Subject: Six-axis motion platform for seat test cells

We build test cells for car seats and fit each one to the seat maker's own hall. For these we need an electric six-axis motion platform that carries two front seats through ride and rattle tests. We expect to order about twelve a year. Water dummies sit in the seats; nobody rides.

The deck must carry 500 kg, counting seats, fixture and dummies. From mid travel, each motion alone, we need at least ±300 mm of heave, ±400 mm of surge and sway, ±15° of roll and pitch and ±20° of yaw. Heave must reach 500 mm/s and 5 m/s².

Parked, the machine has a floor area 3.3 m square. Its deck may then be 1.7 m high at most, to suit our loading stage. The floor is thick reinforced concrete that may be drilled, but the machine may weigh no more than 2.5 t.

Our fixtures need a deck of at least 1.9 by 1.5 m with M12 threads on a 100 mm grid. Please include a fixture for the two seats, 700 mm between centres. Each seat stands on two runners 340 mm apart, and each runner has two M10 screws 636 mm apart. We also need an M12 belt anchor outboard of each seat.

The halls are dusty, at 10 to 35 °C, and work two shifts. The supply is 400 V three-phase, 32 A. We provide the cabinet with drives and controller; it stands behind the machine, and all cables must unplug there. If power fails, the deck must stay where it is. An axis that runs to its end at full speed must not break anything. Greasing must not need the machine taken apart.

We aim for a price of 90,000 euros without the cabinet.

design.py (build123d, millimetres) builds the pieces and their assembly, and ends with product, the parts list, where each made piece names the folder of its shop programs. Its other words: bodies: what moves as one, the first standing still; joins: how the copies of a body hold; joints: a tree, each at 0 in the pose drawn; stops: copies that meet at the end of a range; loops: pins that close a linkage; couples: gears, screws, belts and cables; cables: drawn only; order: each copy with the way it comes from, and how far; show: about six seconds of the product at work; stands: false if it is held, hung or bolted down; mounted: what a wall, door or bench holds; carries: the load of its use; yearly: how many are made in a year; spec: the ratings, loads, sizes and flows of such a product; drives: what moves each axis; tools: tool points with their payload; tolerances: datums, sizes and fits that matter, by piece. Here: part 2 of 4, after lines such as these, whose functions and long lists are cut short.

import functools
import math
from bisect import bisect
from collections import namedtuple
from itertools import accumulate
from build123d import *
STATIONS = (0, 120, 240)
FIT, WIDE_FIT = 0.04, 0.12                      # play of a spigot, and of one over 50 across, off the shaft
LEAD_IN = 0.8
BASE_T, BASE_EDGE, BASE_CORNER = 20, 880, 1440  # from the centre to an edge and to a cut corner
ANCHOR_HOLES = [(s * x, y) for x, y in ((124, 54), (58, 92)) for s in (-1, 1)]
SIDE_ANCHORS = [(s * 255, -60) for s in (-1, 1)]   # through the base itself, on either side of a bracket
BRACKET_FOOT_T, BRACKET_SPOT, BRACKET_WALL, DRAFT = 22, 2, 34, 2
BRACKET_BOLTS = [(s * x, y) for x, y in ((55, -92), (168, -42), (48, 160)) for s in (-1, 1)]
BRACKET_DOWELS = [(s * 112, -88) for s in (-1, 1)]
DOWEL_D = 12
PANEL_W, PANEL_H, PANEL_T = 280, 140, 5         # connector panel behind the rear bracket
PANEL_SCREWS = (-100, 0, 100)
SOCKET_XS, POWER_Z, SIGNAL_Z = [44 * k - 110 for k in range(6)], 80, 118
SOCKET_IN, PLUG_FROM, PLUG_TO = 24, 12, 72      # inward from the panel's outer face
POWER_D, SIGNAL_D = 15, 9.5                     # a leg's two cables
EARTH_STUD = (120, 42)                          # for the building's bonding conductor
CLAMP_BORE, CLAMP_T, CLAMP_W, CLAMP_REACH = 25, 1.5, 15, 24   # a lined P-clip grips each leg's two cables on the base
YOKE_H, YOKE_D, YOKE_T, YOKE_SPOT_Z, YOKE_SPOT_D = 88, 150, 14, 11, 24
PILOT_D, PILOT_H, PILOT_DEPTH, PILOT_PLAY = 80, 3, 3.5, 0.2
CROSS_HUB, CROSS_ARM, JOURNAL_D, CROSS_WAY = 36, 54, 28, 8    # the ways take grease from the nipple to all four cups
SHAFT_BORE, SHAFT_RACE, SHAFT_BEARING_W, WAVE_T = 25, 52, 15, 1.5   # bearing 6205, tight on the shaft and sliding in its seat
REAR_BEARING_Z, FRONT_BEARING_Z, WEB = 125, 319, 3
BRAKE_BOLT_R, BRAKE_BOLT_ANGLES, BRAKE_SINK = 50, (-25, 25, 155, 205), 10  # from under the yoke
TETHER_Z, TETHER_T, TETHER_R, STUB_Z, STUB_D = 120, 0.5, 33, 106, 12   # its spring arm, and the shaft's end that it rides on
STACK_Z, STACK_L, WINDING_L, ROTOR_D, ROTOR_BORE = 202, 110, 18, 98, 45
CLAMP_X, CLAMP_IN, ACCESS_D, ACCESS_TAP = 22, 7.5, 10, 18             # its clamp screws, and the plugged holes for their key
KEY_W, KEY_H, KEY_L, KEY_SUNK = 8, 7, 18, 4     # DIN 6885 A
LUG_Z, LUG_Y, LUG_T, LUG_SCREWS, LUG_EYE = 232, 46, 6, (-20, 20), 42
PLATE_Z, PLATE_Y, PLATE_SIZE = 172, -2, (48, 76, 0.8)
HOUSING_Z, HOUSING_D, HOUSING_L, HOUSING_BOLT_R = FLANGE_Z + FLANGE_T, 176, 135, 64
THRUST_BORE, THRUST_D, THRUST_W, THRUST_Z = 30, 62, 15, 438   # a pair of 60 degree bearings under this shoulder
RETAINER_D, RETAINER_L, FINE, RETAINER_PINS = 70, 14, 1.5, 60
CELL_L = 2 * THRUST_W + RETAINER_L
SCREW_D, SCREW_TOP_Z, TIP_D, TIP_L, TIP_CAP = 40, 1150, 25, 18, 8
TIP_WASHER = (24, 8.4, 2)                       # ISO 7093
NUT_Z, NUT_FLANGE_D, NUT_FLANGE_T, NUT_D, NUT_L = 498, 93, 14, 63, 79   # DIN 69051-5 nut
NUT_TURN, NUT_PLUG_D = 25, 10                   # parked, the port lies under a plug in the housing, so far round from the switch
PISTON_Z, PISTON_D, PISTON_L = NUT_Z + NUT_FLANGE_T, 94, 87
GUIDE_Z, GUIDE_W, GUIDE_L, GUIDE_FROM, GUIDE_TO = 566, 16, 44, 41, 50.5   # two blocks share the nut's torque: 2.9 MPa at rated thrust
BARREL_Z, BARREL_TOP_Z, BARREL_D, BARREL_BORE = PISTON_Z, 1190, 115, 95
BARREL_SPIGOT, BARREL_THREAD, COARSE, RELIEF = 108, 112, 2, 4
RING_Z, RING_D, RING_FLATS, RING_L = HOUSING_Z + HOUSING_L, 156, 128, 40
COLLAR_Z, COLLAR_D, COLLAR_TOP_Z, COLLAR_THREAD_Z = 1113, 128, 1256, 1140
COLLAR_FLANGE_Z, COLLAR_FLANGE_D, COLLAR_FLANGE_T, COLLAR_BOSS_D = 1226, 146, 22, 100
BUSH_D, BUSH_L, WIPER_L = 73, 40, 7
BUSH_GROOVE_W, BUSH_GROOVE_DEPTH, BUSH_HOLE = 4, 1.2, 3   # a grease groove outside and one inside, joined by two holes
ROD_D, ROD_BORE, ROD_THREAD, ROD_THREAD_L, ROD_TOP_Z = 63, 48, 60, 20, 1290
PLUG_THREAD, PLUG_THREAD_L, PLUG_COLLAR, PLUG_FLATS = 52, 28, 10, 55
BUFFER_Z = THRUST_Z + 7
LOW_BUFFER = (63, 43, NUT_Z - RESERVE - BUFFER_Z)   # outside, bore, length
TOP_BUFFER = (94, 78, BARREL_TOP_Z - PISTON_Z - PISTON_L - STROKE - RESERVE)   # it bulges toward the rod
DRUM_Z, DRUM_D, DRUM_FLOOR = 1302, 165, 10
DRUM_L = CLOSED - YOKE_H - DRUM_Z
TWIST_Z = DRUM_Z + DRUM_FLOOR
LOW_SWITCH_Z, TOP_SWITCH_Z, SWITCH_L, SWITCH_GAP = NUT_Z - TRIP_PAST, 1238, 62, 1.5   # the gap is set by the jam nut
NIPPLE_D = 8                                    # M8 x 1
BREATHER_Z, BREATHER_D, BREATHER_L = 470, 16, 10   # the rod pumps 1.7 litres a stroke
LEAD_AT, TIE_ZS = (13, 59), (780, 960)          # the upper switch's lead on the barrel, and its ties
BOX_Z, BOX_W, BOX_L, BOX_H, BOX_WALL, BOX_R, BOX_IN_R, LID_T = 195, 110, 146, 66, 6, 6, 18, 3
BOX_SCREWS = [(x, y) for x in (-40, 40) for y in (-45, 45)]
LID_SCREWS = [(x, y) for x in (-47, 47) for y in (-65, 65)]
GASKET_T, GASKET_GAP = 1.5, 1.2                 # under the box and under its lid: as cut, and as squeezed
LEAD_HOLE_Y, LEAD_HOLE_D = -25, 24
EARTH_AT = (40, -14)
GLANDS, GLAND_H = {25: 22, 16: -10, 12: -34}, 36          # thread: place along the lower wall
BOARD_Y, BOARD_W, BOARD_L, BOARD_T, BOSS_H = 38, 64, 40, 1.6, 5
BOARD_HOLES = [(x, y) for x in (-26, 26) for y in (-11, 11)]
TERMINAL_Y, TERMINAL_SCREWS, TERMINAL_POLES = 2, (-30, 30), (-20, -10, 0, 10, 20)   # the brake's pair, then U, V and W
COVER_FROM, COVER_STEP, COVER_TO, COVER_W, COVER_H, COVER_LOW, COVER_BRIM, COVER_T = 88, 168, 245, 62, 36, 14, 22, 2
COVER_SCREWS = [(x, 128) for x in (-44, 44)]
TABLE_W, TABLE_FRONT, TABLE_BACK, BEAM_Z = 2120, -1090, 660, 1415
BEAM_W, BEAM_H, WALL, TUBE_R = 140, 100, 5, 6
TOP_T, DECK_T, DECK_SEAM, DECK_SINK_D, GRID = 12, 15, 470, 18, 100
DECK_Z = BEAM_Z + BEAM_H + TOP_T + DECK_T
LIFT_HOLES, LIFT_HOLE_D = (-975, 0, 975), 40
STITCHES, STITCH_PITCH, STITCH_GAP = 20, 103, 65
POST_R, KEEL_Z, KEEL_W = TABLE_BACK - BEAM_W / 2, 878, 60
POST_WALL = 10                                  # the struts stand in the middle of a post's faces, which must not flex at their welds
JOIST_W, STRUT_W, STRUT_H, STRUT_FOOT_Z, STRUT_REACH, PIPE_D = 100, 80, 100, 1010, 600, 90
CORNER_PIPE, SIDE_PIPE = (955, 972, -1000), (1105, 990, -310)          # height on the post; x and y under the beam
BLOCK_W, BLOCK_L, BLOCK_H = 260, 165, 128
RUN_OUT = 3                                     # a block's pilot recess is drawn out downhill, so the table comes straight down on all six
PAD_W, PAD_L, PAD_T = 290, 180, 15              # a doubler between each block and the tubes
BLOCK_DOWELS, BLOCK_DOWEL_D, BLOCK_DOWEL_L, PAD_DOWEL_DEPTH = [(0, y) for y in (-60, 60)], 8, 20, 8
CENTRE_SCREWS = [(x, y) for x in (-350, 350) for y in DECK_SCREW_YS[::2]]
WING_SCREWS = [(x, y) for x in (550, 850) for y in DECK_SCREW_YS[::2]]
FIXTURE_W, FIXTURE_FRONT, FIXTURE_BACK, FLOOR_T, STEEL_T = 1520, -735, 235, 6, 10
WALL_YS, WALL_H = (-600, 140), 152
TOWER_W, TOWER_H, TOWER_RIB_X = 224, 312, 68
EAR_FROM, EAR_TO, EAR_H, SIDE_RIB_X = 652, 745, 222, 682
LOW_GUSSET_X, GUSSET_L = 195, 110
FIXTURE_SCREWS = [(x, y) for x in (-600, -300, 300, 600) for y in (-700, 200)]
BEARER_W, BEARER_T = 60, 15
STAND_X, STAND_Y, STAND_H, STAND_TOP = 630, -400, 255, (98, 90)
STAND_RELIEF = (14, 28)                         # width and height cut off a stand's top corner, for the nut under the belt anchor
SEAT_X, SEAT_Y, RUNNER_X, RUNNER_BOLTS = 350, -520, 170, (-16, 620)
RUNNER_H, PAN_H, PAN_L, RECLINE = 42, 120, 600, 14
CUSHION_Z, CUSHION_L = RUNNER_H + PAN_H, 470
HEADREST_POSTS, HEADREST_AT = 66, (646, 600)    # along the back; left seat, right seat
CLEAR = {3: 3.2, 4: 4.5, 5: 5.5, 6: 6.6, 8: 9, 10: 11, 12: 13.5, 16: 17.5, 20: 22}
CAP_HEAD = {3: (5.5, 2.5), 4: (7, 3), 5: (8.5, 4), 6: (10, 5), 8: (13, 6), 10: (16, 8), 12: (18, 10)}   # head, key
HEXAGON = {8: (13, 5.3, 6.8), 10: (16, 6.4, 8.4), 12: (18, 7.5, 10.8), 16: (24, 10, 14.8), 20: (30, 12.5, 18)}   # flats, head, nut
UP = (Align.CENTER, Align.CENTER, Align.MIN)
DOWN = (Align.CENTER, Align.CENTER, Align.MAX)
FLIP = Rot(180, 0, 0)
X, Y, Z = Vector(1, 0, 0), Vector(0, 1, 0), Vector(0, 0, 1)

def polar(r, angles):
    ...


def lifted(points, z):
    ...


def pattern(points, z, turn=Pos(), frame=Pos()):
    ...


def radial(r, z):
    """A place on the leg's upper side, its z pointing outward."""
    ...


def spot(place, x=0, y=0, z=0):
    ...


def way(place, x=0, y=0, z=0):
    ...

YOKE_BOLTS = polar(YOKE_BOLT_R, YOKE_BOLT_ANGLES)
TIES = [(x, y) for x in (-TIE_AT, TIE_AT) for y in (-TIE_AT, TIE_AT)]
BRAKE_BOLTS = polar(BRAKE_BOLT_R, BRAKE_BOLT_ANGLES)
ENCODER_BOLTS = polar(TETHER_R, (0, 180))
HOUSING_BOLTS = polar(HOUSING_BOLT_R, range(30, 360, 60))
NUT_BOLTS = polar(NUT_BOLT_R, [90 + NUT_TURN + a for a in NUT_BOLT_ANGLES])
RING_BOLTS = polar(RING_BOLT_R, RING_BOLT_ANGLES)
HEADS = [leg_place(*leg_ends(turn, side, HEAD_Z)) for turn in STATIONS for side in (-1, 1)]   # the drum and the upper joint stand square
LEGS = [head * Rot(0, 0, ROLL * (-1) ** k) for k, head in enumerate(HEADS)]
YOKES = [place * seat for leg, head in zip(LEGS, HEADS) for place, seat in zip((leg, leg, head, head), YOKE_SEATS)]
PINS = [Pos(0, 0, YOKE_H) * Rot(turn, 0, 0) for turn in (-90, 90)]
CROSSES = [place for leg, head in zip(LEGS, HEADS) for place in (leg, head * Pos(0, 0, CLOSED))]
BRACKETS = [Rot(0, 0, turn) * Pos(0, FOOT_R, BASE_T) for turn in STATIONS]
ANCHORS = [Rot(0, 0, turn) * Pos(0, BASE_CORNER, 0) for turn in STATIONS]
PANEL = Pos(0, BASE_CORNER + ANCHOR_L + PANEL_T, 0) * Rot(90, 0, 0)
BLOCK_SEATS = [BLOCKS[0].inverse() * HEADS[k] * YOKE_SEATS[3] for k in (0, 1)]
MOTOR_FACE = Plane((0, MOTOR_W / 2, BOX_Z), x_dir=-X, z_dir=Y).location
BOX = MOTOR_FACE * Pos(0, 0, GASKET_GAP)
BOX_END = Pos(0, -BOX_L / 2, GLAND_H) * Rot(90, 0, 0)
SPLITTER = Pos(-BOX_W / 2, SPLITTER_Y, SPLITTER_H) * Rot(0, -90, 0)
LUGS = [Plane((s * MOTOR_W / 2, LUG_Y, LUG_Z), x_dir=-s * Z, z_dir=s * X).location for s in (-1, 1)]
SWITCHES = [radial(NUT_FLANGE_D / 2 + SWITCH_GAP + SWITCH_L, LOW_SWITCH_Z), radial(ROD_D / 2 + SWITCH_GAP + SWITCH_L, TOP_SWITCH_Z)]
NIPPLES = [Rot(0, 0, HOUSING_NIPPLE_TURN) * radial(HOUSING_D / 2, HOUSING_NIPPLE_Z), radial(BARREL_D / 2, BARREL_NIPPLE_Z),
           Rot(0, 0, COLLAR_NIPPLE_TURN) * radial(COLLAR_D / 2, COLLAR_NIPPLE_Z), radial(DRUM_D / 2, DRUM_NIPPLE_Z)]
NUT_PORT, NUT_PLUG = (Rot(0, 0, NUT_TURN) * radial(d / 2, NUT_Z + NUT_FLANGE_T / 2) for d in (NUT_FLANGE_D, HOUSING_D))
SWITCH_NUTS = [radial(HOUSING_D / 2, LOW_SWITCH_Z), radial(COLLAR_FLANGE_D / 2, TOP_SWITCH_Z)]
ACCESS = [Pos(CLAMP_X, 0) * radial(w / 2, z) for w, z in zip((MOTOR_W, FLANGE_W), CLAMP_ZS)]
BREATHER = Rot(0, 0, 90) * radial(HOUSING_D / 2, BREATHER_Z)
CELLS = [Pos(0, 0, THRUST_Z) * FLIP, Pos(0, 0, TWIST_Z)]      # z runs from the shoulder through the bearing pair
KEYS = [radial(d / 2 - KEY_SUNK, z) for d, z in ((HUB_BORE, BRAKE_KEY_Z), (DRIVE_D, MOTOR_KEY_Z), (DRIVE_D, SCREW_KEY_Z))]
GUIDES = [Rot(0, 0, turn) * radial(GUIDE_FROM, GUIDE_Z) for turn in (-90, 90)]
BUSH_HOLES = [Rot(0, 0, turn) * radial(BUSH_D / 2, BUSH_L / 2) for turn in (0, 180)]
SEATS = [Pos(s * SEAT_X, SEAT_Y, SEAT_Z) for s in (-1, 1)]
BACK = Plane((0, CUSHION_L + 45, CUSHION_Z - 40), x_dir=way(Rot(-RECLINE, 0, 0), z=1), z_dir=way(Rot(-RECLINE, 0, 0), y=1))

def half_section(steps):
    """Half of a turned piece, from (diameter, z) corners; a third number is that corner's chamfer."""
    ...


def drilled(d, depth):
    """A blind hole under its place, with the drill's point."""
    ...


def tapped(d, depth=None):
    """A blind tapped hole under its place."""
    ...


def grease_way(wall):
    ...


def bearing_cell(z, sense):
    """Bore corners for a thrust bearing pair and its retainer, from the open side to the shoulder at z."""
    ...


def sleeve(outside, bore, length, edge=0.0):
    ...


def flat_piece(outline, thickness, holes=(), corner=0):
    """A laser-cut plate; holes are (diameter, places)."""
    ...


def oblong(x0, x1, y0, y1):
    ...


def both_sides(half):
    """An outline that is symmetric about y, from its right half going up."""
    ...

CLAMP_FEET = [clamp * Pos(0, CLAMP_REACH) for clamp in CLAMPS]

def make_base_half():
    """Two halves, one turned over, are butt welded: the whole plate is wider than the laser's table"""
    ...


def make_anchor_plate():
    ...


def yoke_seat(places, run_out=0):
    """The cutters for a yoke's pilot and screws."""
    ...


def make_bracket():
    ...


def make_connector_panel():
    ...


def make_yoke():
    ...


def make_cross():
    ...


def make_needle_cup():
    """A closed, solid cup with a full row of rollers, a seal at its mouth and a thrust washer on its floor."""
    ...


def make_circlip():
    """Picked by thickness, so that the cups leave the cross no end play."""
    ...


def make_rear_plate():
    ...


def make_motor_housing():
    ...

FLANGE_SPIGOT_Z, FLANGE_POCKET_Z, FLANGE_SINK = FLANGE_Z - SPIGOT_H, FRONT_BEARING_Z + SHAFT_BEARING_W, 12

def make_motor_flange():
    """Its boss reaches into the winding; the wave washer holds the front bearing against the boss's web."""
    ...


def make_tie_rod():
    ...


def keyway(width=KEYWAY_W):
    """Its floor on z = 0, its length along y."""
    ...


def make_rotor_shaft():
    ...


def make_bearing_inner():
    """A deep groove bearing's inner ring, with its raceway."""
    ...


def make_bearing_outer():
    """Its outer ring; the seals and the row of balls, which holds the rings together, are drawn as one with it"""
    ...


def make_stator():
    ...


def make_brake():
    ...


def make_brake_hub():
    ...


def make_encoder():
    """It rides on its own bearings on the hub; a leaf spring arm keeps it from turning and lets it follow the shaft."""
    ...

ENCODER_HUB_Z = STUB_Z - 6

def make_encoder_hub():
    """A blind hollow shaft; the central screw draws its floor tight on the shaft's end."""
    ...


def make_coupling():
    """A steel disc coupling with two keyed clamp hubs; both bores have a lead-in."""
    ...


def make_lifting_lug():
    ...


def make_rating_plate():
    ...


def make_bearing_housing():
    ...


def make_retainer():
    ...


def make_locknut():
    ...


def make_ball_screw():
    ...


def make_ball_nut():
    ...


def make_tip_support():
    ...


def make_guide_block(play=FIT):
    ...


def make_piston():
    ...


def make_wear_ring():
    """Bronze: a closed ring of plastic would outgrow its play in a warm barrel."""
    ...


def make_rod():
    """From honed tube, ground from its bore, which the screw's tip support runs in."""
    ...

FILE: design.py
def make_rod_end():
    foot, top, race = ROD_TOP_Z - PLUG_THREAD_L, ROD_TOP_Z + PLUG_COLLAR, TWIST_Z + 2 * THRUST_W
    with BuildPart() as end:
        revolve(half_section([(0, foot), (PLUG_THREAD, foot, 1.5), (PLUG_THREAD, ROD_TOP_Z - RELIEF), (PLUG_THREAD - 3, ROD_TOP_Z - RELIEF), (PLUG_THREAD - 3, ROD_TOP_Z), (ROD_D - 1, ROD_TOP_Z), (ROD_D - 1, top, 0.5),
                              (SCREW_D, top), (SCREW_D, TWIST_Z, 0.3), (THRUST_BORE + 0.01, TWIST_Z), (THRUST_BORE + 0.01, race - 2), (THRUST_BORE - 2.4, race - 2), (THRUST_BORE - 2.4, race + 1), (THRUST_BORE, race + 1),
                              (THRUST_BORE, TWIST_Z + CELL_L, 1.2), (0, TWIST_Z + CELL_L)]), Axis.Z)
        with Locations(*[(s * (PLUG_FLATS / 2 + 5), 0, ROD_TOP_Z) for s in (-1, 1)]):
            Box(10, ROD_D, PLUG_COLLAR, align=UP, mode=Mode.SUBTRACT)
    return end.part


def make_barrel():
    """Its ring ends at any angle, so the ways are broached square to its own ring, screwed home; that puts the nut's grease port under its plug."""
    low, high, neck = RING_Z + RING_L, COLLAR_THREAD_Z - 2, BARREL_THREAD - 3
    with BuildPart() as barrel:
        revolve(half_section([(BARREL_BORE, BARREL_Z, 1), (BARREL_SPIGOT - WIDE_FIT, BARREL_Z, LEAD_IN), (BARREL_SPIGOT - WIDE_FIT, RING_Z), (BARREL_THREAD, RING_Z, 1.5), (BARREL_THREAD, low - RELIEF), (neck, low - RELIEF), (neck, low),
                              (BARREL_D, low), (BARREL_D, high), (neck, high), (neck, high + RELIEF), (BARREL_THREAD, high + RELIEF), (BARREL_THREAD, BARREL_TOP_Z, 1.5), (BARREL_BORE, BARREL_TOP_Z, 1)]), Axis.Z)
        with BuildSketch():                       # the guide blocks' two ways
            Rectangle(2 * GUIDE_TO + 1, GUIDE_W + 0.1)
        extrude(amount=BARREL_TOP_Z, mode=Mode.SUBTRACT)
        with Locations(NIPPLES[1]):
            Hole(NIPPLE_D / 2, 12)
    return barrel.part


def make_barrel_ring():
    with BuildPart() as ring:
        with BuildSketch(Plane.XY.offset(RING_Z)):
            Circle(RING_D / 2)
            Rectangle(RING_FLATS, RING_FLATS, mode=Mode.INTERSECT)
            Circle(BARREL_THREAD / 2, mode=Mode.SUBTRACT)
            with Locations(*RING_BOLTS):
                Circle(CLEAR[8] / 2, mode=Mode.SUBTRACT)
        extrude(amount=RING_L)
    return ring.part


def make_collar():
    brim, floor, wiper = COLLAR_FLANGE_Z + COLLAR_FLANGE_T, BARREL_TOP_Z, COLLAR_TOP_Z - WIPER_L
    with BuildPart() as collar:
        revolve(half_section([(BARREL_D + 0.4, COLLAR_Z, LEAD_IN), (COLLAR_D, COLLAR_Z, 1.5), (COLLAR_D, COLLAR_FLANGE_Z), (COLLAR_FLANGE_D, COLLAR_FLANGE_Z, 3), (COLLAR_FLANGE_D, brim, 3), (COLLAR_BOSS_D, brim),
                              (COLLAR_BOSS_D, COLLAR_TOP_Z, 2), (BUSH_D, COLLAR_TOP_Z, LEAD_IN), (BUSH_D, wiper), (ROD_D + 2, wiper), (ROD_D + 2, floor + BUSH_L), (BUSH_D, floor + BUSH_L), (BUSH_D, floor, LEAD_IN),
                              (BARREL_THREAD + 1, floor), (BARREL_THREAD + 1, floor - RELIEF), (BARREL_THREAD, floor - RELIEF), (BARREL_THREAD, COLLAR_THREAD_Z), (BARREL_D + 0.4, COLLAR_THREAD_Z)]), Axis.Z)
        with Locations(SWITCH_NUTS[1]):
            Hole(6, 45)
        add(NIPPLES[2] * grease_way((COLLAR_D - BUSH_D) / 2), mode=Mode.SUBTRACT)
    return collar.part


def make_rod_bush():
    """Pressing closes its bore to 63, which leaves 0.06 round the chromed rod."""
    outside, bore = BUSH_D + 0.09, ROD_D + 0.1
    with BuildPart() as bush:
        add(sleeve(outside, bore, BUSH_L, LEAD_IN))
        with Locations((0, 0, (BUSH_L - BUSH_GROOVE_W) / 2)):
            add(sleeve(outside + 1, outside - 2 * BUSH_GROOVE_DEPTH, BUSH_GROOVE_W), mode=Mode.SUBTRACT)
            Cylinder(bore / 2 + BUSH_GROOVE_DEPTH, BUSH_GROOVE_W, align=UP, mode=Mode.SUBTRACT)
        with Locations(*BUSH_HOLES):
            Hole(BUSH_HOLE / 2, 8)
    return bush.part


def make_twist_drum():
    top = DRUM_Z + DRUM_L
    with BuildPart() as drum:
        revolve(half_section([(SCREW_D + 2, DRUM_Z, LEAD_IN), (DRUM_D, DRUM_Z, 3), (DRUM_D, top, 3), (PILOT_D, top, LEAD_IN), (PILOT_D, top - PILOT_DEPTH), (RETAINER_D + 2, top - PILOT_DEPTH),
                              (RETAINER_D + 2, TWIST_Z + CELL_L), *bearing_cell(TWIST_Z, 1)]), Axis.Z)
        with Locations(*lifted(YOKE_BOLTS, top)):
            add(tapped(10), mode=Mode.SUBTRACT)
        add(NIPPLES[3] * grease_way((DRUM_D - THRUST_D) / 2), mode=Mode.SUBTRACT)
    return drum.part


# ================================================================ terminal box and its fittings
BOSSES = [(x, BOARD_Y + y) for x, y in BOARD_HOLES]


def make_terminal_box():
    with BuildPart() as box:
        with BuildSketch():
            RectangleRounded(BOX_W, BOX_L, BOX_R)
        extrude(amount=BOX_H)
        with BuildSketch(Plane.XY.offset(BOX_WALL)):
            RectangleRounded(BOX_W - 2 * BOX_WALL, BOX_L - 2 * BOX_WALL, BOX_IN_R)
        extrude(amount=BOX_H, mode=Mode.SUBTRACT)
        with Locations(*lifted(BOSSES, BOX_WALL)):
            Cylinder(3.5, BOSS_H, align=UP)
        for d, places in ((3, BOSSES), (4, [(x, TERMINAL_Y) for x in TERMINAL_SCREWS]), (CLEAR[5], [*BOX_SCREWS, EARTH_AT]), (LEAD_HOLE_D, [(0, LEAD_HOLE_Y)])):
            with Locations(*places):
                Hole(d / 2, BOX_WALL + BOSS_H)
        with Locations(*lifted(LID_SCREWS, BOX_H)):
            add(tapped(4), mode=Mode.SUBTRACT)
        for d, x in GLANDS.items():
            with Locations(BOX_END * Pos(x, 0)):
                Hole(d / 2, 2 * BOX_WALL)
        with Locations(SPLITTER):
            Hole(2, BOX_WALL)
    return box.part


def make_box_lid():
    return flat_piece(oblong(-BOX_W / 2, BOX_W / 2, -BOX_L / 2, BOX_L / 2), LID_T, [(CLEAR[4], LID_SCREWS)], BOX_R)


def make_gasket(opening, holes):
    """Cut to the box's outline."""
    with BuildPart() as gasket:
        with BuildSketch():
            RectangleRounded(BOX_W, BOX_L, BOX_R)
            add(opening, mode=Mode.SUBTRACT)
            for d, places in holes:
                with Locations(*places):
                    Circle(d / 2, mode=Mode.SUBTRACT)
        extrude(amount=GASKET_T)
    return gasket.part


def make_box_gasket():
    return make_gasket(Pos(0, LEAD_HOLE_Y) * Circle(LEAD_HOLE_D / 2), [(CLEAR[5], [*BOX_SCREWS, EARTH_AT])])


def make_lid_gasket():
    return make_gasket(RectangleRounded(BOX_W - 2 * BOX_WALL, BOX_L - 2 * BOX_WALL, BOX_IN_R), [(CLEAR[4], LID_SCREWS)])


def make_junction_board():
    return flat_piece(oblong(-BOARD_W / 2, BOARD_W / 2, -BOARD_L / 2, BOARD_L / 2), BOARD_T, [(CLEAR[3], BOARD_HOLES)])


def make_lead_cover():
    """A hat section over the switch leads; its short end reaches over the motor flange and the coupling's two plugs."""
    half, t = COVER_W / 2, COVER_T
    with BuildPart() as cover:
        with BuildSketch(Plane.XZ.offset(-COVER_FROM)) as hat:
            Polygon(*both_sides([(half - t, COVER_H - t), (half - t, 0), (half + COVER_BRIM, 0), (half + COVER_BRIM, t), (half, t), (half, COVER_H)]), align=None)
            for corner, radius in (((half - t, COVER_H - t), t), ((half, t), t), ((half - t, 0), 2 * t), ((half, COVER_H), 2 * t)):
                fillet([v for v in hat.vertices() if math.dist((abs(v.X), v.Y), corner) < 0.01], radius)
        extrude(amount=COVER_FROM - COVER_TO)
        with Locations((0, COVER_STEP, COVER_LOW)):
            Box(2 * COVER_W, COVER_TO, COVER_H, align=(Align.CENTER, Align.MIN, Align.MAX), mode=Mode.SUBTRACT)
        with Locations(*COVER_SCREWS):
            Hole(CLEAR[5] / 2, t)
    return cover.part


def make_terminal_block():
    with BuildPart() as block:
        Box(70, 20, 7, align=UP)
        Box(50, 20, 26, align=UP)
        with Locations(*[(x, 0, 26) for x in TERMINAL_POLES]):
            Hole(3, 6)
        with Locations(*[(x, 0) for x in TERMINAL_SCREWS]):
            Hole(CLEAR[4] / 2)
    return block.part


def make_gland(d, flats, height, bore):
    with BuildPart() as gland:
        with BuildSketch():
            RegularPolygon(flats / 2, 6, major_radius=False)
        extrude(amount=3.5)
        revolve(half_section([(0, -8), (d, -8), (d, 3.5), (d - 0.8, 3.5), (d - 0.8, 5.5), (flats * 1.12, 5.5), (flats * 1.12, height - 5), (flats * 0.8, height), (0, height)]), Axis.Z)
        Hole(bore / 2)
    return gland.part


def make_socket(d):
    """A sealed feed-through with a keyed mouth at each end: the cabinet's cable plugs in from -z, the leg's from +z."""
    inner = SOCKET_IN - PANEL_T
    with BuildPart() as socket:
        with BuildSketch():
            RegularPolygon(d / 2 + 2.5, 6, major_radius=False)
        extrude(amount=6)
        revolve(half_section([(0, -6), (d - 6, -6), (d - 6, -18), (d - 2, -18), (d - 2, -8), (d, -8), (d, inner), (d - 6, inner), (d - 6, 7), (0, 7)]), Axis.Z)
        with Locations((0, d / 2 - 3, -18)):
            Box(2, 2, 18 + inner, align=UP)
    return socket.part


def make_plug(d, cable_d):
    """A keyed plug with its coupling nut, and a gland that grips the cable's sheath."""
    with BuildPart() as plug:
        revolve(half_section([(d, PLUG_FROM), (d + 5, PLUG_FROM, 1), (d + 5, SOCKET_IN + 6, 1), (d + 1, SOCKET_IN + 6), (d + 1, PLUG_TO - 18), (cable_d + 6, PLUG_TO - 18), (cable_d + 6, PLUG_TO, 2),
                              (cable_d, PLUG_TO), (cable_d, PLUG_TO - 20), (0, PLUG_TO - 20), (0, SOCKET_IN), (d, SOCKET_IN)]), Axis.Z)
        with BuildSketch(Plane.XY.offset(PLUG_TO - 18)):
            RegularPolygon(cable_d / 2 + 4.5, 6, major_radius=False)
            Circle(cable_d / 2, mode=Mode.SUBTRACT)
        extrude(amount=10)
    return plug.part


def make_cable_clamp():
    """About its screw; the loop lies toward -y, and its rubber lining is drawn as one with the band"""
    centre = (-CLAMP_REACH, CLAMP_BORE / 2 + CLAMP_T)
    with BuildPart() as clamp:
        with BuildSketch(Plane.YZ):
            Polygon(*oblong(-CLAMP_REACH, CLAMP_W / 2, 0, 2 * CLAMP_T), align=None)
            with Locations(centre):
                Circle(CLAMP_BORE / 2 + CLAMP_T - 0.1)
                Circle(CLAMP_BORE / 2, mode=Mode.SUBTRACT)
        extrude(amount=CLAMP_W / 2, both=True)
        Hole(CLEAR[6] / 2)
    return clamp.part


def make_limit_switch():
    with BuildPart() as switch:
        with Locations((0, 0, 8)):
            Cylinder(6, SWITCH_L + 8, align=DOWN)
    return switch.part


def make_switch_plug():
    with BuildPart() as plug:
        revolve(half_section([(12, 0), (15, 0, 0.5), (15, 26, 3), (0, 26), (0, 9), (12, 9)]), Axis.Z)
        with Locations(Pos(0, 0, 18) * Rot(-90, 0, 0)):
            Cone(5.5, 4, 24, align=UP)
    return plug.part


def make_splitter():
    """An M12 Y-splitter with its three plugs."""
    with BuildPart() as splitter:
        with BuildSketch() as body_outline:
            Polygon(*both_sides([(8, -16), (17, 2), (17, 14)]), align=None)
            fillet(body_outline.vertices(), 3)
        extrude(amount=16)
        for x, y, turn in ((-8.5, 12, -90), (8.5, 12, -90), (0, -14, 90)):
            with Locations(Pos(x, y, 8) * Rot(turn, 0, 0)):
                add(Solid.revolve(half_section([(0, 0), (11, 0), (11, 5), (15, 5), (15, 15), (13, 15), (13, 34), (8, 46), (0, 46)]), 360, Axis.Z))
        with Locations((0, 0, 16)):
            CounterBoreHole(CLEAR[4] / 2, 4, 2)
    return splitter.part


def make_grommet():
    with BuildPart() as grommet:
        revolve(half_section([(LEAD_HOLE_D - 4, -18), (LEAD_HOLE_D, -18), (LEAD_HOLE_D, -BOX_WALL), (LEAD_HOLE_D + 0.3, 1 - BOX_WALL), (LEAD_HOLE_D + 0.3, 0), (LEAD_HOLE_D + 4, 0),
                              (LEAD_HOLE_D + 4, 2), (LEAD_HOLE_D - 4, 2, 1)]), Axis.Z)
    return grommet.part


def make_earth_lug():
    with BuildPart() as lug:
        with BuildSketch():
            Circle(5)
            Rectangle(5, 10, align=(Align.CENTER, Align.MAX))
            Circle(2.65, mode=Mode.SUBTRACT)
        extrude(amount=1)
        with Locations((0, -7, 2.6)):
            Cylinder(2.5, 9, rotation=(90, 0, 0), align=UP)
    return lug.part


def make_cable_tie():
    """Round the barrel and the lead that lies on it."""
    turn = math.degrees(math.atan2(LEAD_AT[1], LEAD_AT[0]))
    with BuildSketch() as bundle:
        Circle(BARREL_D / 2)
        Polygon(*polar(BARREL_D / 2, (turn - 25,)), *polar(BARREL_D / 2 + 6, (turn - 3, turn + 3)), *polar(BARREL_D / 2, (turn + 25,)), align=None)
    with BuildPart() as tie:
        with BuildSketch():
            add(bundle.sketch)
            offset(amount=1.2)
            add(bundle.sketch, mode=Mode.SUBTRACT)
        extrude(amount=4.8)
    return tie.part


def make_nipple():
    with BuildPart() as nipple:
        with BuildSketch():
            RegularPolygon(4.5, 6, major_radius=False)
        extrude(amount=4)
        revolve(half_section([(0, -5.5), (NIPPLE_D, -5.5), (NIPPLE_D, 4), (4.5, 4), (4.5, 7), (6.5, 8.5), (4.5, 11), (0, 11)]), Axis.Z)
    return nipple.part


def make_cross_nipple():
    """Its head points between the ears of the two yokes."""
    with BuildPart() as nipple:
        Cylinder(NIPPLE_D / 2, 5.5, align=DOWN)
        Box(9, 9, 13, rotation=(0, 0, 45), align=UP)
        with Locations(Rot(0, 0, 45) * radial(0, 8.5)):
            add(Solid.revolve(half_section([(0, 0), (4.5, 0), (4.5, 7), (6.5, 8.5), (4.5, 11), (0, 11)]), 360, Axis.Z))
    return nipple.part


# ================================================================ table
Member = namedtuple("Member", "size length start end wall", defaults=[WALL])   # size: (w, h) or (d,); each end: (mitre, bevel)


def member(size, start, end, start_normal, end_normal, across):
    """A sawn tube between two faces, and its place. Its w lies across."""
    plane = Plane(start, x_dir=across, z_dir=end - start)
    cuts = [tuple(round(math.degrees(math.atan(-n.dot(u) / n.dot(plane.z_dir))), 2) + 0 for u in (plane.x_dir, plane.y_dir)) for n in (start_normal, end_normal)]
    return Member(size, round((end - start).length, 2), *cuts), plane.location


def level_member(w, start, end, start_normal, end_normal):
    return member((w, BEAM_H), start, end, start_normal, end_normal, Z.cross(end - start))


def meeting(point, along, normal, at):
    return point + along * ((at - point.dot(normal)) / along.dot(normal))


POSTS = [Rot(0, 0, turn) * Pos(0, POST_R, 0) for turn in STATIONS]      # rear, left, right; y points outward
MID_Z, SIDE_X, FRONT_Y, HALF = BEAM_Z + BEAM_H / 2, (TABLE_W - BEAM_W) / 2, TABLE_FRONT + BEAM_W / 2, BEAM_W / 2
FRONT_BEAM, FRONT_BEAM_AT = level_member(BEAM_W, Vector(-SIDE_X, FRONT_Y, MID_Z), Vector(SIDE_X, FRONT_Y, MID_Z), X - Y, X + Y)
SIDE_BEAM, SIDE_BEAM_AT = level_member(BEAM_W, Vector(SIDE_X, FRONT_Y, MID_Z), Vector(SIDE_X, POST_R, MID_Z), X + Y, X - Y)
REAR_BEAM, REAR_BEAM_AT = level_member(BEAM_W, Vector(HALF, POST_R, MID_Z), Vector(SIDE_X, POST_R, MID_Z), X, X - Y)
POST = Member((BEAM_W, BEAM_W), BEAM_Z + BEAM_H - KEEL_Z, (0, 0), (0, 0), POST_WALL)
TANGENT = way(POSTS[2], x=1)
FRONT_JOIST, FRONT_JOIST_AT = level_member(JOIST_W, spot(POSTS[2], HALF, 0, MID_Z), meeting(spot(POSTS[2], z=MID_Z), TANGENT, Y, FRONT_Y + HALF), TANGENT, Y)
SIDE_JOIST, SIDE_JOIST_AT = level_member(JOIST_W, spot(POSTS[2], -HALF, 0, MID_Z), meeting(spot(POSTS[2], z=MID_Z), TANGENT, X, SIDE_X - HALF), TANGENT, X)
KEEL_BEAM, KEEL_BEAM_AT = level_member(KEEL_W, spot(POSTS[1], -HALF / 2, -HALF, KEEL_Z + BEAM_H / 2), spot(POSTS[2], HALF / 2, -HALF, KEEL_Z + BEAM_H / 2), way(POSTS[1], y=1), way(POSTS[2], y=1))
STRUT, STRUT_AT = member((STRUT_H, STRUT_W), Vector(HALF, 0, STRUT_FOOT_Z), Vector(STRUT_REACH, 0, BEAM_Z), X, Z, Y.cross(Vector(STRUT_REACH - HALF, 0, BEAM_Z - STRUT_FOOT_Z)))


def pipe(side, z, x, y):
    post = POSTS[1 if side < 0 else 2]
    start, end = spot(post, 0, HALF, z), Vector(side * x, y, BEAM_Z)
    return member((PIPE_D,), start, end, way(post, y=1), Z, Z.cross(end - start).cross(end - start))


CORNER_STRUTS = [pipe(side, *CORNER_PIPE) for side in (-1, 1)]
SIDE_STRUTS = [pipe(side, *SIDE_PIPE) for side in (-1, 1)]
TURNED_OVER = Pos(0, 0, 2 * MID_Z) * Rot(0, 180, 0)       # a level member's twin on the left


def make_member(tube):
    with BuildPart() as piece:
        with BuildSketch(Plane.XY.offset(-2 * BEAM_W)):
            if len(tube.size) == 1:
                Circle(tube.size[0] / 2)
                Circle(tube.size[0] / 2 - tube.wall, mode=Mode.SUBTRACT)
            else:
                RectangleRounded(*tube.size, TUBE_R)
                offset(amount=-tube.wall, mode=Mode.SUBTRACT)
        extrude(amount=tube.length + 4 * BEAM_W)
        for z, cut, keep in ((0, tube.start, Keep.TOP), (tube.length, tube.end, Keep.BOTTOM)):
            split(bisect_by=Plane((0, 0, z), z_dir=(*(-math.tan(math.radians(a)) for a in cut), 1)), keep=keep)
    return piece.part


def make_front_beam():
    with BuildPart() as beam:
        add(make_member(FRONT_BEAM))
        with Locations(*[Pos(-HALF, 0, SIDE_X + x) * Rot(0, -90, 0) for x in LIFT_HOLES]):
            Hole(LIFT_HOLE_D / 2, WALL)
    return beam.part


def make_post_cap():
    return flat_piece(oblong(-HALF, HALF, -HALF, HALF), WALL, [(6, [(0, 0)])], TUBE_R)   # the hole vents the weld


def make_joint_pad():
    """Its dowel holes are reamed in one jig once the frame is welded, so the three blocks stand true to each other."""
    with BuildPart() as pad:
        add(flat_piece(both_sides([(BLOCK_W / 2 + 1, -BLOCK_L / 2), (PAD_W / 2, PAD_L - BLOCK_L / 2)]), PAD_T))
        with Locations(*pattern(BLOCK_DOWELS, 0, FLIP)):
            add(drilled(BLOCK_DOWEL_D, PAD_DOWEL_DEPTH + 2), mode=Mode.SUBTRACT)
    return pad.part


def make_joint_block():
    with BuildPart() as block:
        Box(BLOCK_W, BLOCK_L, BLOCK_H, align=DOWN)
        for seat in BLOCK_SEATS:
            split(bisect_by=Plane(seat), keep=Keep.BOTTOM)
        add(yoke_seat(BLOCK_SEATS, RUN_OUT), mode=Mode.SUBTRACT)
        with Locations(*BLOCK_DOWELS):
            add(drilled(BLOCK_DOWEL_D, BLOCK_DOWEL_L - PAD_DOWEL_DEPTH + 2), mode=Mode.SUBTRACT)
    return block.part


DECK_SCREWS = CENTRE_SCREWS + [(s * x, y) for s in (-1, 1) for x, y in WING_SCREWS]


def make_top_plate():
    with BuildPart() as plate:
        add(flat_piece(oblong(-TABLE_W / 2, TABLE_W / 2, TABLE_FRONT, TABLE_BACK), TOP_T, [(8, DECK_SCREWS)], 5))
        with BuildSketch(), Locations((0, TABLE_FRONT), (0, TABLE_BACK)), GridLocations(STITCH_PITCH, 0, STITCHES, 1):
            RectangleRounded(STITCH_GAP, 2 * TUBE_R, 3)
        extrude(amount=TOP_T, mode=Mode.SUBTRACT)
    return plate.part


def deck_grid(x0, x1):
    return [(x, y) for x in range(-1000, 1001, GRID) if x0 < x < x1 for y in range(-1000, TABLE_BACK, GRID)]


DECK_PANELS = {"centre": (-DECK_SEAM + 0.5, DECK_SEAM - 0.5, CENTRE_SCREWS), "right": (DECK_SEAM + 0.5, TABLE_W / 2, WING_SCREWS),
               "left": (-TABLE_W / 2, -DECK_SEAM - 0.5, [(-x, y) for x, y in WING_SCREWS])}


def make_deck_panel(which):
    x0, x1, screws = DECK_PANELS[which]
    with BuildPart() as panel:
        add(flat_piece(oblong(x0, x1, TABLE_FRONT, TABLE_BACK), DECK_T, [(12, deck_grid(x0, x1))], 5))   # M12 on a 100 grid
        with Locations(*lifted(screws, DECK_T)):
            CounterSinkHole(CLEAR[8] / 2, DECK_SINK_D / 2, DECK_T, 90)
    return panel.part


# ================================================================ seat fixture; upright plates are drawn flat, y up
BAY = WALL_YS[1] - WALL_YS[0] - STEEL_T
BEARER_HOLES = [(0, SEAT_Y + y - WALL_YS[0] - STEEL_T / 2) for y in RUNNER_BOLTS]


def make_fixture_floor():
    return flat_piece(oblong(-FIXTURE_W / 2 - 10, FIXTURE_W / 2 + 10, FIXTURE_FRONT, FIXTURE_BACK), FLOOR_T, [(CLEAR[12], FIXTURE_SCREWS)], 10)


def make_fixture_wall():
    return flat_piece(both_sides([(FIXTURE_W / 2, 0), (FIXTURE_W / 2, WALL_H), (EAR_TO, WALL_H), (EAR_TO, EAR_H), (EAR_FROM, EAR_H), (EAR_FROM - 25, WALL_H), (TOWER_W / 2, WALL_H), (TOWER_W / 2, TOWER_H)]), STEEL_T)


def make_rib(height):
    return flat_piece(oblong(0, BAY, 0, height - 10), STEEL_T)


def make_gusset(height):
    return flat_piece([(-GUSSET_L, 0), (0, 0), (0, height - 10), (-15, height - 10), (-GUSSET_L, 15)], STEEL_T)


def make_bearer():
    return flat_piece(oblong(-BEARER_W / 2, BEARER_W / 2, 0, BAY), BEARER_T, [(10, BEARER_HOLES)])


def make_belt_stand():
    return flat_piece([(-40, 0), (reach := SIDE_RIB_X - STEEL_T / 2 - STAND_X, 0), (reach, STAND_H - STAND_RELIEF[1]), (reach - STAND_RELIEF[0], STAND_H), (-22, STAND_H), (-40, STAND_H - 110)], STEEL_T)


def make_belt_plate():
    w, l = STAND_TOP
    return flat_piece(oblong(-25, w - 25, -l / 2, l / 2), FLOOR_T, [(CLEAR[12], [(w - 45, 0)])], 6)


# ================================================================ seats and dummy, all bought
def section(x, y0, y1, z0, z1, n):
    """A full outline across X: n = 2 is an ellipse, 6 nearly square."""
    y, half, mid, edges = (y0 + y1) / 2, (y1 - y0) / 2, (z0 + z1) / 2, []
    for high in (z1 - mid, z0 - mid):
        turns = [k * math.pi / 400 for k in range(401)]
        fine = [Vector(x, y + half * math.copysign(abs(math.cos(t)) ** (2 / n), math.cos(t)), mid + high * (abs(math.sin(t)) ** (2 / n) if 0 < k < 400 else 0)) for k, t in enumerate(turns)]
        run = [0, *accumulate((b - a).length for a, b in zip(fine, fine[1:]))]
        spots = [(bisect(run, s := run[-1] * k / 12) - 1, s) for k in range(1, 12)]
        points = [fine[0], *(fine[i] + (fine[i + 1] - fine[i]) * ((s - run[i]) / (run[i + 1] - run[i])) for i, s in spots), fine[-1]]
        ways = [Vector(0, 0, sense * high).normalized() * (run[-1] / 12) for sense in (1, -1)]
        edges.append(Edge.make_spline(points, ways, parameters=list(range(13)), scale=False))
    return Wire(edges)


def rounded(row, depth):
    """Rows that round the edge of an end."""
    x, y0, y1, z0, z1, n = row
    return [(x + depth * (1 - math.sqrt(1 - f * f)), y0 + (e := abs(depth) * (1 - f)), y1 - e, z0 + e, z1 - e, n) for f in (0.15, 0.4, 0.6, 0.8, 0.93, 1)]


def even(rows, count=24):
    """Rows at even steps, on curves that pass through the given ones and never overshoot them."""
    steps = [math.hypot(b[0] - a[0], max(abs(v - u) for u, v in zip(a[1:5], b[1:5]))) for a, b in zip(rows, rows[1:])]
    rates = [[(v - u) / h for u, v in zip(a, b)] for a, b, h in zip(rows, rows[1:], steps)]
    slopes = [rates[0], *([2 * p * q / (p + q) if p * q > 0 else 0 for p, q in zip(a, b)] for a, b in zip(rates, rates[1:])), rates[-1]]
    out = []
    for i in range(count):
        s, k = i * sum(steps) / (count - 1), 0
        while k < len(steps) - 1 and s > steps[k]:
            s, k = s - steps[k], k + 1
        t, h = s / steps[k], steps[k]
        out.append([(1 + 2 * t) * (1 - t) ** 2 * a + t * (1 - t) ** 2 * h * p + t * t * (3 - 2 * t) * b + t * t * (t - 1) * h * q for a, b, p, q in zip(rows[k], rows[k + 1], slopes[k], slopes[k + 1])])
    return out


def body(rows, start=0, end=0, at=Plane.XY):
    """A smooth solid along X through rows (x, y0, y1, z0, z1, n); start and end are edge radii."""
    rows = [*(rounded(rows[0], start) if start else rows[:1]), *rows[1:-1], *(rounded(rows[-1], -end)[::-1] if end else rows[-1:])]
    return Solid.make_loft([at * section(*row) for row in even(rows)])


def other_side(rows):
    return [(x, -y1, -y0, z0, z1, n) for x, y0, y1, z0, z1, n in rows]


AFT = Plane((0, 0, 0), x_dir=Y, z_dir=Z)
CUSHION_ROWS = [(0, -214, 214, CUSHION_Z - 14, CUSHION_Z + 64, 5), (110, -224, 224, CUSHION_Z - 24, CUSHION_Z + 66, 5), (300, -224, 224, CUSHION_Z - 24, CUSHION_Z + 62, 5), (CUSHION_L, -214, 214, CUSHION_Z - 24, CUSHION_Z + 56, 5)]
THIGH_ROWS = [(14, 158, 230, CUSHION_Z - 6, CUSHION_Z + 68, 2.5), (150, 163, 236, CUSHION_Z - 10, CUSHION_Z + 82, 2.5), (CUSHION_L - 30, 168, 232, CUSHION_Z - 6, CUSHION_Z + 68, 2.5)]
BACK_ROWS = [(0, -224, 224, -35, 75, 4), (170, -232, 232, -35, 80, 4), (340, -222, 222, -35, 76, 4), (450, -200, 200, -33, 68, 4), (540, -184, 184, -30, 58, 4)]
BOLSTER_ROWS = [(70, 150, 240, -70, 40, 2.5), (190, 146, 244, -100, 45, 2.5), (350, 140, 233, -80, 42, 2.5), (440, 134, 214, -62, 38, 2.5), (526, 122, 192, -48, 34, 2.5)]
HEADREST_ROWS = [(x, -w, w, -t, t, 2.8) for x, w, t in ((0, 58, 18), (5, 77, 31), (20, 95, 43), (45, 106, 49), (75, 108, 50), (110, 100, 47), (140, 80, 39), (158, 54, 27), (166, 20, 10))]
TORSO_ROWS = [(150, -156, 156, -232, -53, 4), (270, -160, 160, -234, -53, 4), (400, -180, 180, -240, -53, 4), (490, -186, 186, -224, -53, 4), (570, -176, 176, -196, -53, 4)]
PAD_FACE, LAP_Z, LAP_H, LAP_W, BELT_AT = -52, CUSHION_Z + 66, 140, 386, 212


def make_runner():
    with BuildPart() as runner:
        with Locations((0, sum(RUNNER_BOLTS) / 2, 0)):
            Box(40, RUNNER_BOLTS[1] - RUNNER_BOLTS[0] + 36, 6, align=UP)
            Box(40, RUNNER_BOLTS[1] - RUNNER_BOLTS[0] - 100, RUNNER_H, align=UP)
        with Locations(*[(0, y) for y in RUNNER_BOLTS]):
            Hole(CLEAR[10] / 2)
    return runner.part


def make_seat_pan():
    """The plastic skirt, with a drawer and its grip in front, and under it the bar that frees the runners."""
    with BuildPart() as pan:
        with BuildSketch(Plane.XY.offset(RUNNER_H)):
            with Locations((0, 12)):
                RectangleRounded(424, PAN_L - 12, 55, align=(Align.CENTER, Align.MIN))
        extrude(amount=PAN_H)
        fillet(pan.edges().group_by(Axis.Z)[0], 18)
        with BuildSketch(Plane.XZ.offset(-40)):
            with Locations((0, RUNNER_H + 4)):
                RectangleRounded(290, PAN_H - 12, 10, align=(Align.CENTER, Align.MIN))
        extrude(amount=38)
        with Locations((0, 2, CUSHION_Z - 28)):
            Box(56, 24, 20, mode=Mode.SUBTRACT)
        with Locations((0, 24, RUNNER_H / 2)):
            Cylinder(7, 2 * RUNNER_X - 70, rotation=(0, 90, 0))
        with Locations(*[(s * (RUNNER_X - 35), 48, RUNNER_H / 2 - 9) for s in (-1, 1)]):
            Box(6, 70, RUNNER_H + 10, align=UP)
    return pan.part


def make_cushion():
    with BuildPart() as cushion:
        add(body(CUSHION_ROWS, start=30, at=AFT))
        for rows in (THIGH_ROWS, other_side(THIGH_ROWS)):
            add(body(rows, start=28, end=25, at=AFT))
        split(bisect_by=Plane.XY.offset(CUSHION_Z), keep=Keep.TOP)
    return cushion.part

def make_seat_back():
    with BuildPart() as pads:
        with BuildSketch(BACK.offset(-15)) as quilt:
            with BuildLine():
                Polyline((372, -132), (110, -132), (110, 132), (372, 132))
                ThreePointArc((372, 132), (398, 0), (372, -132))
            make_face()
            Rectangle(2 * CUSHION_L, 4, mode=Mode.SUBTRACT)
            with BuildLine():
                Polyline((376, -132), (505, -124), (505, 124), (376, 132))
                ThreePointArc((376, 132), (402, 0), (376, -132))
            make_face()
            fillet(quilt.vertices(), 14)
        extrude(amount=PAD_FACE + 15)
        fillet([e for f in pads.faces().group_by(Axis(BACK.origin, BACK.z_dir))[0] for e in f.edges()], 12)
    with BuildPart() as back:
        add(body(BACK_ROWS, start=30, end=36, at=BACK))
        for rows in (BOLSTER_ROWS, other_side(BOLSTER_ROWS)):
            add(body(rows, start=35, end=28, at=BACK))
        add(pads.part)
        split(bisect_by=Plane.XY.offset(CUSHION_Z), keep=Keep.TOP)
        with Locations((0, CUSHION_L, CUSHION_Z + 90)):
            Box(2 * SEAT_X, CUSHION_L, CUSHION_L, align=(Align.CENTER, Align.MAX, Align.MAX), mode=Mode.SUBTRACT)
    return back.part


def make_headrest():
    with BuildPart() as headrest:
        add(body(HEADREST_ROWS))
    return headrest.part


def make_headrest_post(length):
    with BuildPart() as post:
        Cylinder(6, length, rotation=(0, 90, 0), align=UP)
    return post.part


def make_buckle():
    with BuildPart() as buckle:
        Box(22, 48, 110, align=UP)
        fillet(buckle.edges().filter_by(Axis.Y).group_by(Axis.Z)[-1], 8)
    return buckle.part


def make_dummy():
    """A water-filled torso with crossed belt grooves, a neck, and a lap with a recess for the filling valve."""
    with BuildPart() as lap:
        with BuildSketch(Plane.XZ.offset(-90)):
            with Locations((0, LAP_Z)):
                Trapezoid(LAP_W, LAP_H, 85, align=(Align.CENTER, Align.MIN))
        extrude(amount=130 - CUSHION_L)
        fillet(lap.edges(), 16)
    with BuildPart() as neck:
        with BuildSketch(BACK.offset(PAD_FACE - 22)) as outline:
            Polygon((520, -38), (632, -38), (636, -47), (692, -47), (692, 47), (636, 47), (632, 38), (520, 38), align=None)
            fillet(outline.vertices().group_by(Axis.X)[-1], 10)
        extrude(amount=-80)
    with BuildPart() as dummy:
        add(body(TORSO_ROWS, end=40, at=BACK))
        for turn in (-42, 42):
            with Locations(BACK.location * Pos(485, 0, 0) * Rot(0, 0, turn) * Pos(-70, 0, 94) * Rot(90, 0, 0)):
                Torus(350, 36, mode=Mode.SUBTRACT)
        add(neck.part)
        add(lap.part)
        with Locations((15, 90, LAP_Z + 42)):
            Box(120, 70, 62, mode=Mode.SUBTRACT)
    return dummy.part


def make_valve():
    with BuildPart() as valve:
        Cylinder(11, 45, rotation=(90, 0, 0), align=UP)
        with Locations((0, -28, 0)):
            Cylinder(5, 22, align=UP)
        with Locations((14, -28, 22)):
            Box(52, 14, 10, align=UP)
    return valve.part


def make_belt():
    """A webbing strap round the seat's back and the dummy's waist."""
    with BuildSketch() as waist:
        Polygon(*both_sides([(150, -233), (245, -80), (245, 50), (170, 79.5)]), align=None)
        fillet(waist.vertices(), 40)
    with BuildPart() as belt:
        with BuildSketch(Plane(BACK.origin + BACK.x_dir * BELT_AT, x_dir=BACK.y_dir, z_dir=BACK.x_dir)):
            add(waist.sketch)
            offset(amount=1.5)
            add(waist.sketch, mode=Mode.SUBTRACT)
        extrude(amount=30)
    return belt.part


# ================================================================ screws, nuts and pins
def shank(d, length):
    return [(0, -length), (d, -length, 0.12 * min(d, 5))]


@functools.cache
def cap_screw(d, length):
    head, key = CAP_HEAD[d]
    with BuildPart() as screw:
        revolve(half_section([*shank(d, length), (d, 0), (head, 0), (head, d, 0.08 * d), (0, d)]), Axis.Z)
        with BuildSketch(Plane.XY.offset(d)):
            RegularPolygon(key / 2, 6, major_radius=False)
        extrude(amount=-0.55 * d, mode=Mode.SUBTRACT)
    return screw.part


@functools.cache
def countersunk_screw(d, length):
    with BuildPart() as screw:
        revolve(half_section([*shank(d, length), (d, -0.62 * d), (2.24 * d, 0), (0, 0)]), Axis.Z)
        with BuildSketch():
            RegularPolygon(0.31 * d, 6, major_radius=False)
        extrude(amount=-0.44 * d, mode=Mode.SUBTRACT)
    return screw.part


@functools.cache
def hex_bolt(d, length):
    with BuildPart() as bolt:
        with BuildSketch():
            RegularPolygon(HEXAGON[d][0] / 2, 6, major_radius=False)
        extrude(amount=HEXAGON[d][1])
        revolve(half_section([*shank(d, length), (d, 0), (0, 0)]), Axis.Z)
    return bolt.part


@functools.cache
def nut(d, height=None, insert=0):
    with BuildPart() as piece:
        with BuildSketch():
            RegularPolygon(HEXAGON[d][0] / 2, 6, major_radius=False)
        extrude(amount=height or HEXAGON[d][2])
        if insert:
            Cylinder(0.7 * d, HEXAGON[d][2] + insert, align=UP)
        Hole(d / 2)
    return piece.part


def threaded_plug(d, length, key):
    with BuildPart() as plug:
        revolve(half_section([*shank(d, length), (d, 0), (0, 0)]), Axis.Z)
        with BuildSketch():
            RegularPolygon(key / 2, 6, major_radius=False)
        extrude(amount=-4, mode=Mode.SUBTRACT)
    return plug.part


def pin(d, low, high):
    with BuildPart() as piece:
        revolve(half_section([(0, low), (d, low, 0.6), (d, high, 0.6), (0, high)]), Axis.Z)
    return piece.part


def on_legs(piece, *places):
    return [leg * place * piece for leg in LEGS for place in places or [Pos()]]


def at(piece, places):
    return [place * piece for place in places]


def upright(x, y):
    """Stands a plate on the fixture's floor, fore and aft."""
    return Plane((x - STEEL_T / 2, y, DECK_Z + FLOOR_T), x_dir=Y, z_dir=X).location


RUNNERS = [seat * Pos(s * RUNNER_X, 0, 0) for seat in SEATS for s in (-1, 1)]
HEADRESTS = [seat * BACK.location * Pos(along, 0, 12) for seat, along in zip(SEATS, HEADREST_AT)]
STANDS = [Pos(s * STAND_X, STAND_Y, DECK_Z + FLOOR_T) * Rot(0, 0, 90 - 90 * s) for s in (-1, 1)]
BRACKET_SPOTS = [b * Pos(x, y, BRACKET_FOOT_T - BRACKET_SPOT) for b in BRACKETS for x, y in BRACKET_BOLTS]
EARTH = BOX * Pos(*EARTH_AT, BOX_WALL)
VALVE = SEATS[1] * Pos(15, 125, LAP_Z + 32)
ANCHOR_STUDS = [p for anchor in ANCHORS for p in pattern(ANCHOR_HOLES, 0, frame=anchor)] + [p for bracket in BRACKETS for p in pattern(SIDE_ANCHORS, -BASE_T, frame=bracket)]
FRONT_FACE, MID_BAY = WALL_YS[0] - STEEL_T / 2, WALL_YS[0] + STEEL_T / 2

if __name__ == "__main__":
    assembly = Compound(children=[
        *at(make_base_half(), [Pos(), Pos(0, 0, BASE_T) * Rot(0, 180, 0)]),  # Base half
        *at(make_anchor_plate(), ANCHORS),  # Anchor plate
        *at(pin(20, -55, 0), [p * Pos(0, 0, 55) for p in ANCHOR_STUDS]),  # Anchor stud
        *at(sleeve(37, 21, 3), [p * Pos(0, 0, BASE_T) for p in ANCHOR_STUDS]),  # Anchor washer
        *at(nut(20), [p * Pos(0, 0, BASE_T + 3) for p in ANCHOR_STUDS]),  # Anchor nut
        *at(make_bracket(), BRACKETS),  # Bracket
        *at(pin(DOWEL_D, 0, 36), [b * Pos(x, y, -16) for b in BRACKETS for x, y in BRACKET_DOWELS]),  # Dowel
        *at(sleeve(30, 17, 3), BRACKET_SPOTS),  # Bracket washer
        *at(hex_bolt(16, 40), [p * Pos(0, 0, 3) for p in BRACKET_SPOTS]),  # Bracket bolt
        PANEL * make_connector_panel(),  # Connector panel-1
        *at(cap_screw(6, 16), pattern([(x, BASE_T / 2) for x in PANEL_SCREWS], 0, FLIP, PANEL)),  # Panel screw
        *at(make_socket(25), pattern([(x, POWER_Z) for x in SOCKET_XS], PANEL_T, frame=PANEL)),  # Power socket
        *at(make_socket(20), pattern([(x, SIGNAL_Z) for x in SOCKET_XS], PANEL_T, frame=PANEL)),  # Signal socket
        *at(make_plug(25, POWER_D), pattern([(x, POWER_Z) for x in SOCKET_XS], 0, frame=PANEL)),  # Power plug
        *at(make_plug(20, SIGNAL_D), pattern([(x, SIGNAL_Z) for x in SOCKET_XS], 0, frame=PANEL)),  # Signal plug
        *at(make_cable_clamp(), CLAMP_FEET),  # Cable clamp
        *at(cap_screw(6, 16), [foot * Pos(0, 0, 2 * CLAMP_T) for foot in CLAMP_FEET]),  # Clamp screw
        PANEL * Pos(*EARTH_STUD, PANEL_T) * hex_bolt(8, 20),  # Earth stud-1
        PANEL * Pos(*EARTH_STUD) * FLIP * nut(8),  # Earth nut-1
        *at(make_yoke(), YOKES),  # Yoke
        *at(hex_bolt(10, 30), [p for yoke in YOKES for p in pattern(YOKE_BOLTS, YOKE_SPOT_Z, frame=yoke)]),  # Yoke screw
        *at(make_cross(), CROSSES),  # Cross
        *at(make_cross_nipple(), [cross * Pos(0, 0, CROSS_HUB / 2) for cross in CROSSES]),  # Cross nipple
        *at(make_needle_cup(), [yoke * p for yoke in YOKES for p in PINS]),  # Needle cup
        *at(make_circlip(), [yoke * p for yoke in YOKES for p in PINS]),  # Circlip
        *on_legs(make_rear_plate()),  # Rear plate
        *on_legs(make_motor_housing()),  # Motor housing
        *on_legs(make_motor_flange()),  # Motor flange
        *on_legs(make_tie_rod(), *pattern(TIES, 0)),  # Tie rod
        *on_legs(sleeve(24, 13, 2.5), *pattern(TIES, HOUSING_Z)),  # Tie washer
        *on_legs(nut(12, insert=3.6), *pattern(TIES, HOUSING_Z + 2.5)),  # Tie nut
        *on_legs(nut(12, 6), *pattern(TIES, YOKE_H, FLIP)),  # Tie jam nut
        *on_legs(make_stator()),  # Stator
        *on_legs(sleeve(ROTOR_D, ROTOR_BORE, STACK_L, 0.5), Pos(0, 0, STACK_Z)),  # Rotor
        *on_legs(make_rotor_shaft()),  # Rotor shaft
        *on_legs(make_bearing_inner(), Pos(0, 0, REAR_BEARING_Z), Pos(0, 0, FRONT_BEARING_Z)),  # Motor bearing inner
        *on_legs(make_bearing_outer(), Pos(0, 0, REAR_BEARING_Z), Pos(0, 0, FRONT_BEARING_Z)),  # Motor bearing outer
        *on_legs(sleeve(SHAFT_RACE - 0.5, 42, WAVE_T), Pos(0, 0, REAR_BEARING_Z - WAVE_T)),  # Wave washer
        *on_legs(make_brake()),  # Brake
        *on_legs(make_brake_hub()),  # Brake hub
        *on_legs(cap_screw(6, 50), *pattern(BRAKE_BOLTS, YOKE_H + BRAKE_SINK, FLIP)),  # Brake screw
        *on_legs(make_encoder()),  # Encoder
        *on_legs(make_encoder_hub()),  # Encoder hub
        *on_legs(cap_screw(3, 6), *pattern(ENCODER_BOLTS, TETHER_Z - TETHER_T, FLIP)),  # Encoder screw
        *on_legs(cap_screw(5, 16), Pos(0, 0, ENCODER_HUB_Z) * FLIP),  # Hub screw
        *on_legs(keyway(KEY_W), *KEYS),  # Key
        *on_legs(make_coupling()),  # Coupling
        *on_legs(threaded_plug(ACCESS_D, 10, 5), *ACCESS),  # Access plug
        *on_legs(make_lifting_lug(), *LUGS),  # Lifting lug
        *on_legs(cap_screw(6, 16), *[lug * Pos(x, 0, LUG_T) for lug in LUGS for x in LUG_SCREWS]),  # Lug screw
        *on_legs(make_rating_plate(), LUGS[1] * Pos(LUG_Z - PLATE_Z, PLATE_Y - LUG_Y)),  # Rating plate
        *on_legs(make_bearing_housing()),  # Bearing housing
        *on_legs(threaded_plug(BREATHER_D, BREATHER_L, 8), BREATHER * Pos(0, 0, -1)),  # Breather
        *on_legs(threaded_plug(NUT_PLUG_D, 8, 5), NUT_PLUG),  # Grease plug
        *on_legs(cap_screw(10, 40), *pattern(HOUSING_BOLTS, FLANGE_SPIGOT_Z + FLANGE_SINK, FLIP)),  # Housing screw
        *on_legs(sleeve(45.8, THRUST_BORE, THRUST_W, 0.6), *[cell * Pos(0, 0, z) for cell in CELLS for z in (0, THRUST_W)]),  # Thrust bearing inner
        *on_legs(sleeve(THRUST_D, 46, THRUST_W, 0.6), *[cell * Pos(0, 0, z) for cell in CELLS for z in (0, THRUST_W)]),  # Thrust bearing outer
        *on_legs(make_retainer(), *[cell * Pos(0, 0, 2 * THRUST_W) for cell in CELLS]),  # Retainer
        *on_legs(make_locknut(), *[cell * Pos(0, 0, 2 * THRUST_W) for cell in CELLS]),  # Locknut
        *on_legs(make_ball_screw()),  # Ball screw
        *on_legs(make_ball_nut()),  # Ball nut
        *on_legs(cap_screw(8, 25), *pattern(NUT_BOLTS, NUT_Z, FLIP)),  # Nut screw
        *on_legs(make_tip_support()),  # Tip support
        *on_legs(sleeve(*TIP_WASHER), Pos(0, 0, SCREW_TOP_Z + TIP_L + TIP_CAP)),  # Tip washer
        *on_legs(cap_screw(8, 25), Pos(0, 0, SCREW_TOP_Z + TIP_L + TIP_CAP + TIP_WASHER[2])),  # Tip screw
        *on_legs(make_piston()),  # Piston
        *on_legs(make_wear_ring(), Pos(0, 0, PISTON_Z)),  # Wear ring
        *on_legs(make_guide_block(), *GUIDES),  # Guide block
        *on_legs(make_rod()),  # Rod
        *on_legs(make_rod_end()),  # Rod end
        *on_legs(sleeve(*LOW_BUFFER), Pos(0, 0, BUFFER_Z)),  # Lower buffer
        *on_legs(sleeve(*TOP_BUFFER), Pos(0, 0, BARREL_TOP_Z - TOP_BUFFER[2])),  # Upper buffer
        *on_legs(make_barrel()),  # Barrel
        *on_legs(make_barrel_ring()),  # Barrel ring
        *on_legs(cap_screw(8, 55), *pattern(RING_BOLTS, RING_Z + RING_L)),  # Ring screw
        *on_legs(make_collar()),  # Collar
        *on_legs(make_rod_bush(), Pos(0, 0, BARREL_TOP_Z)),  # Rod bush
        *on_legs(sleeve(BUSH_D + 0.08, ROD_D - 0.1, WIPER_L, 0.5), Pos(0, 0, COLLAR_TOP_Z - WIPER_L)),  # Wiper
        *at(make_twist_drum(), HEADS),  # Twist drum
        *at(make_nipple(), [place * nipple for leg, head in zip(LEGS, HEADS) for place, nipple in zip((leg, leg, leg, head), NIPPLES)]),  # Grease nipple
        *on_legs(make_limit_switch(), *SWITCHES),  # Limit switch
        *on_legs(nut(12, 6), *SWITCH_NUTS),  # Switch nut
        *on_legs(make_switch_plug(), *SWITCHES),  # Switch plug
        *on_legs(make_cable_tie(), *[Pos(0, 0, z) for z in TIE_ZS]),  # Cable tie
        *on_legs(make_box_gasket(), MOTOR_FACE),  # Box gasket
        *on_legs(make_terminal_box(), BOX),  # Terminal box
        *on_legs(cap_screw(5, 16), *pattern(BOX_SCREWS, BOX_WALL, frame=BOX)),  # Box screw
        *on_legs(make_grommet(), BOX * Pos(0, LEAD_HOLE_Y, BOX_WALL)),  # Grommet
        *on_legs(make_earth_lug(), EARTH),  # Earth lug
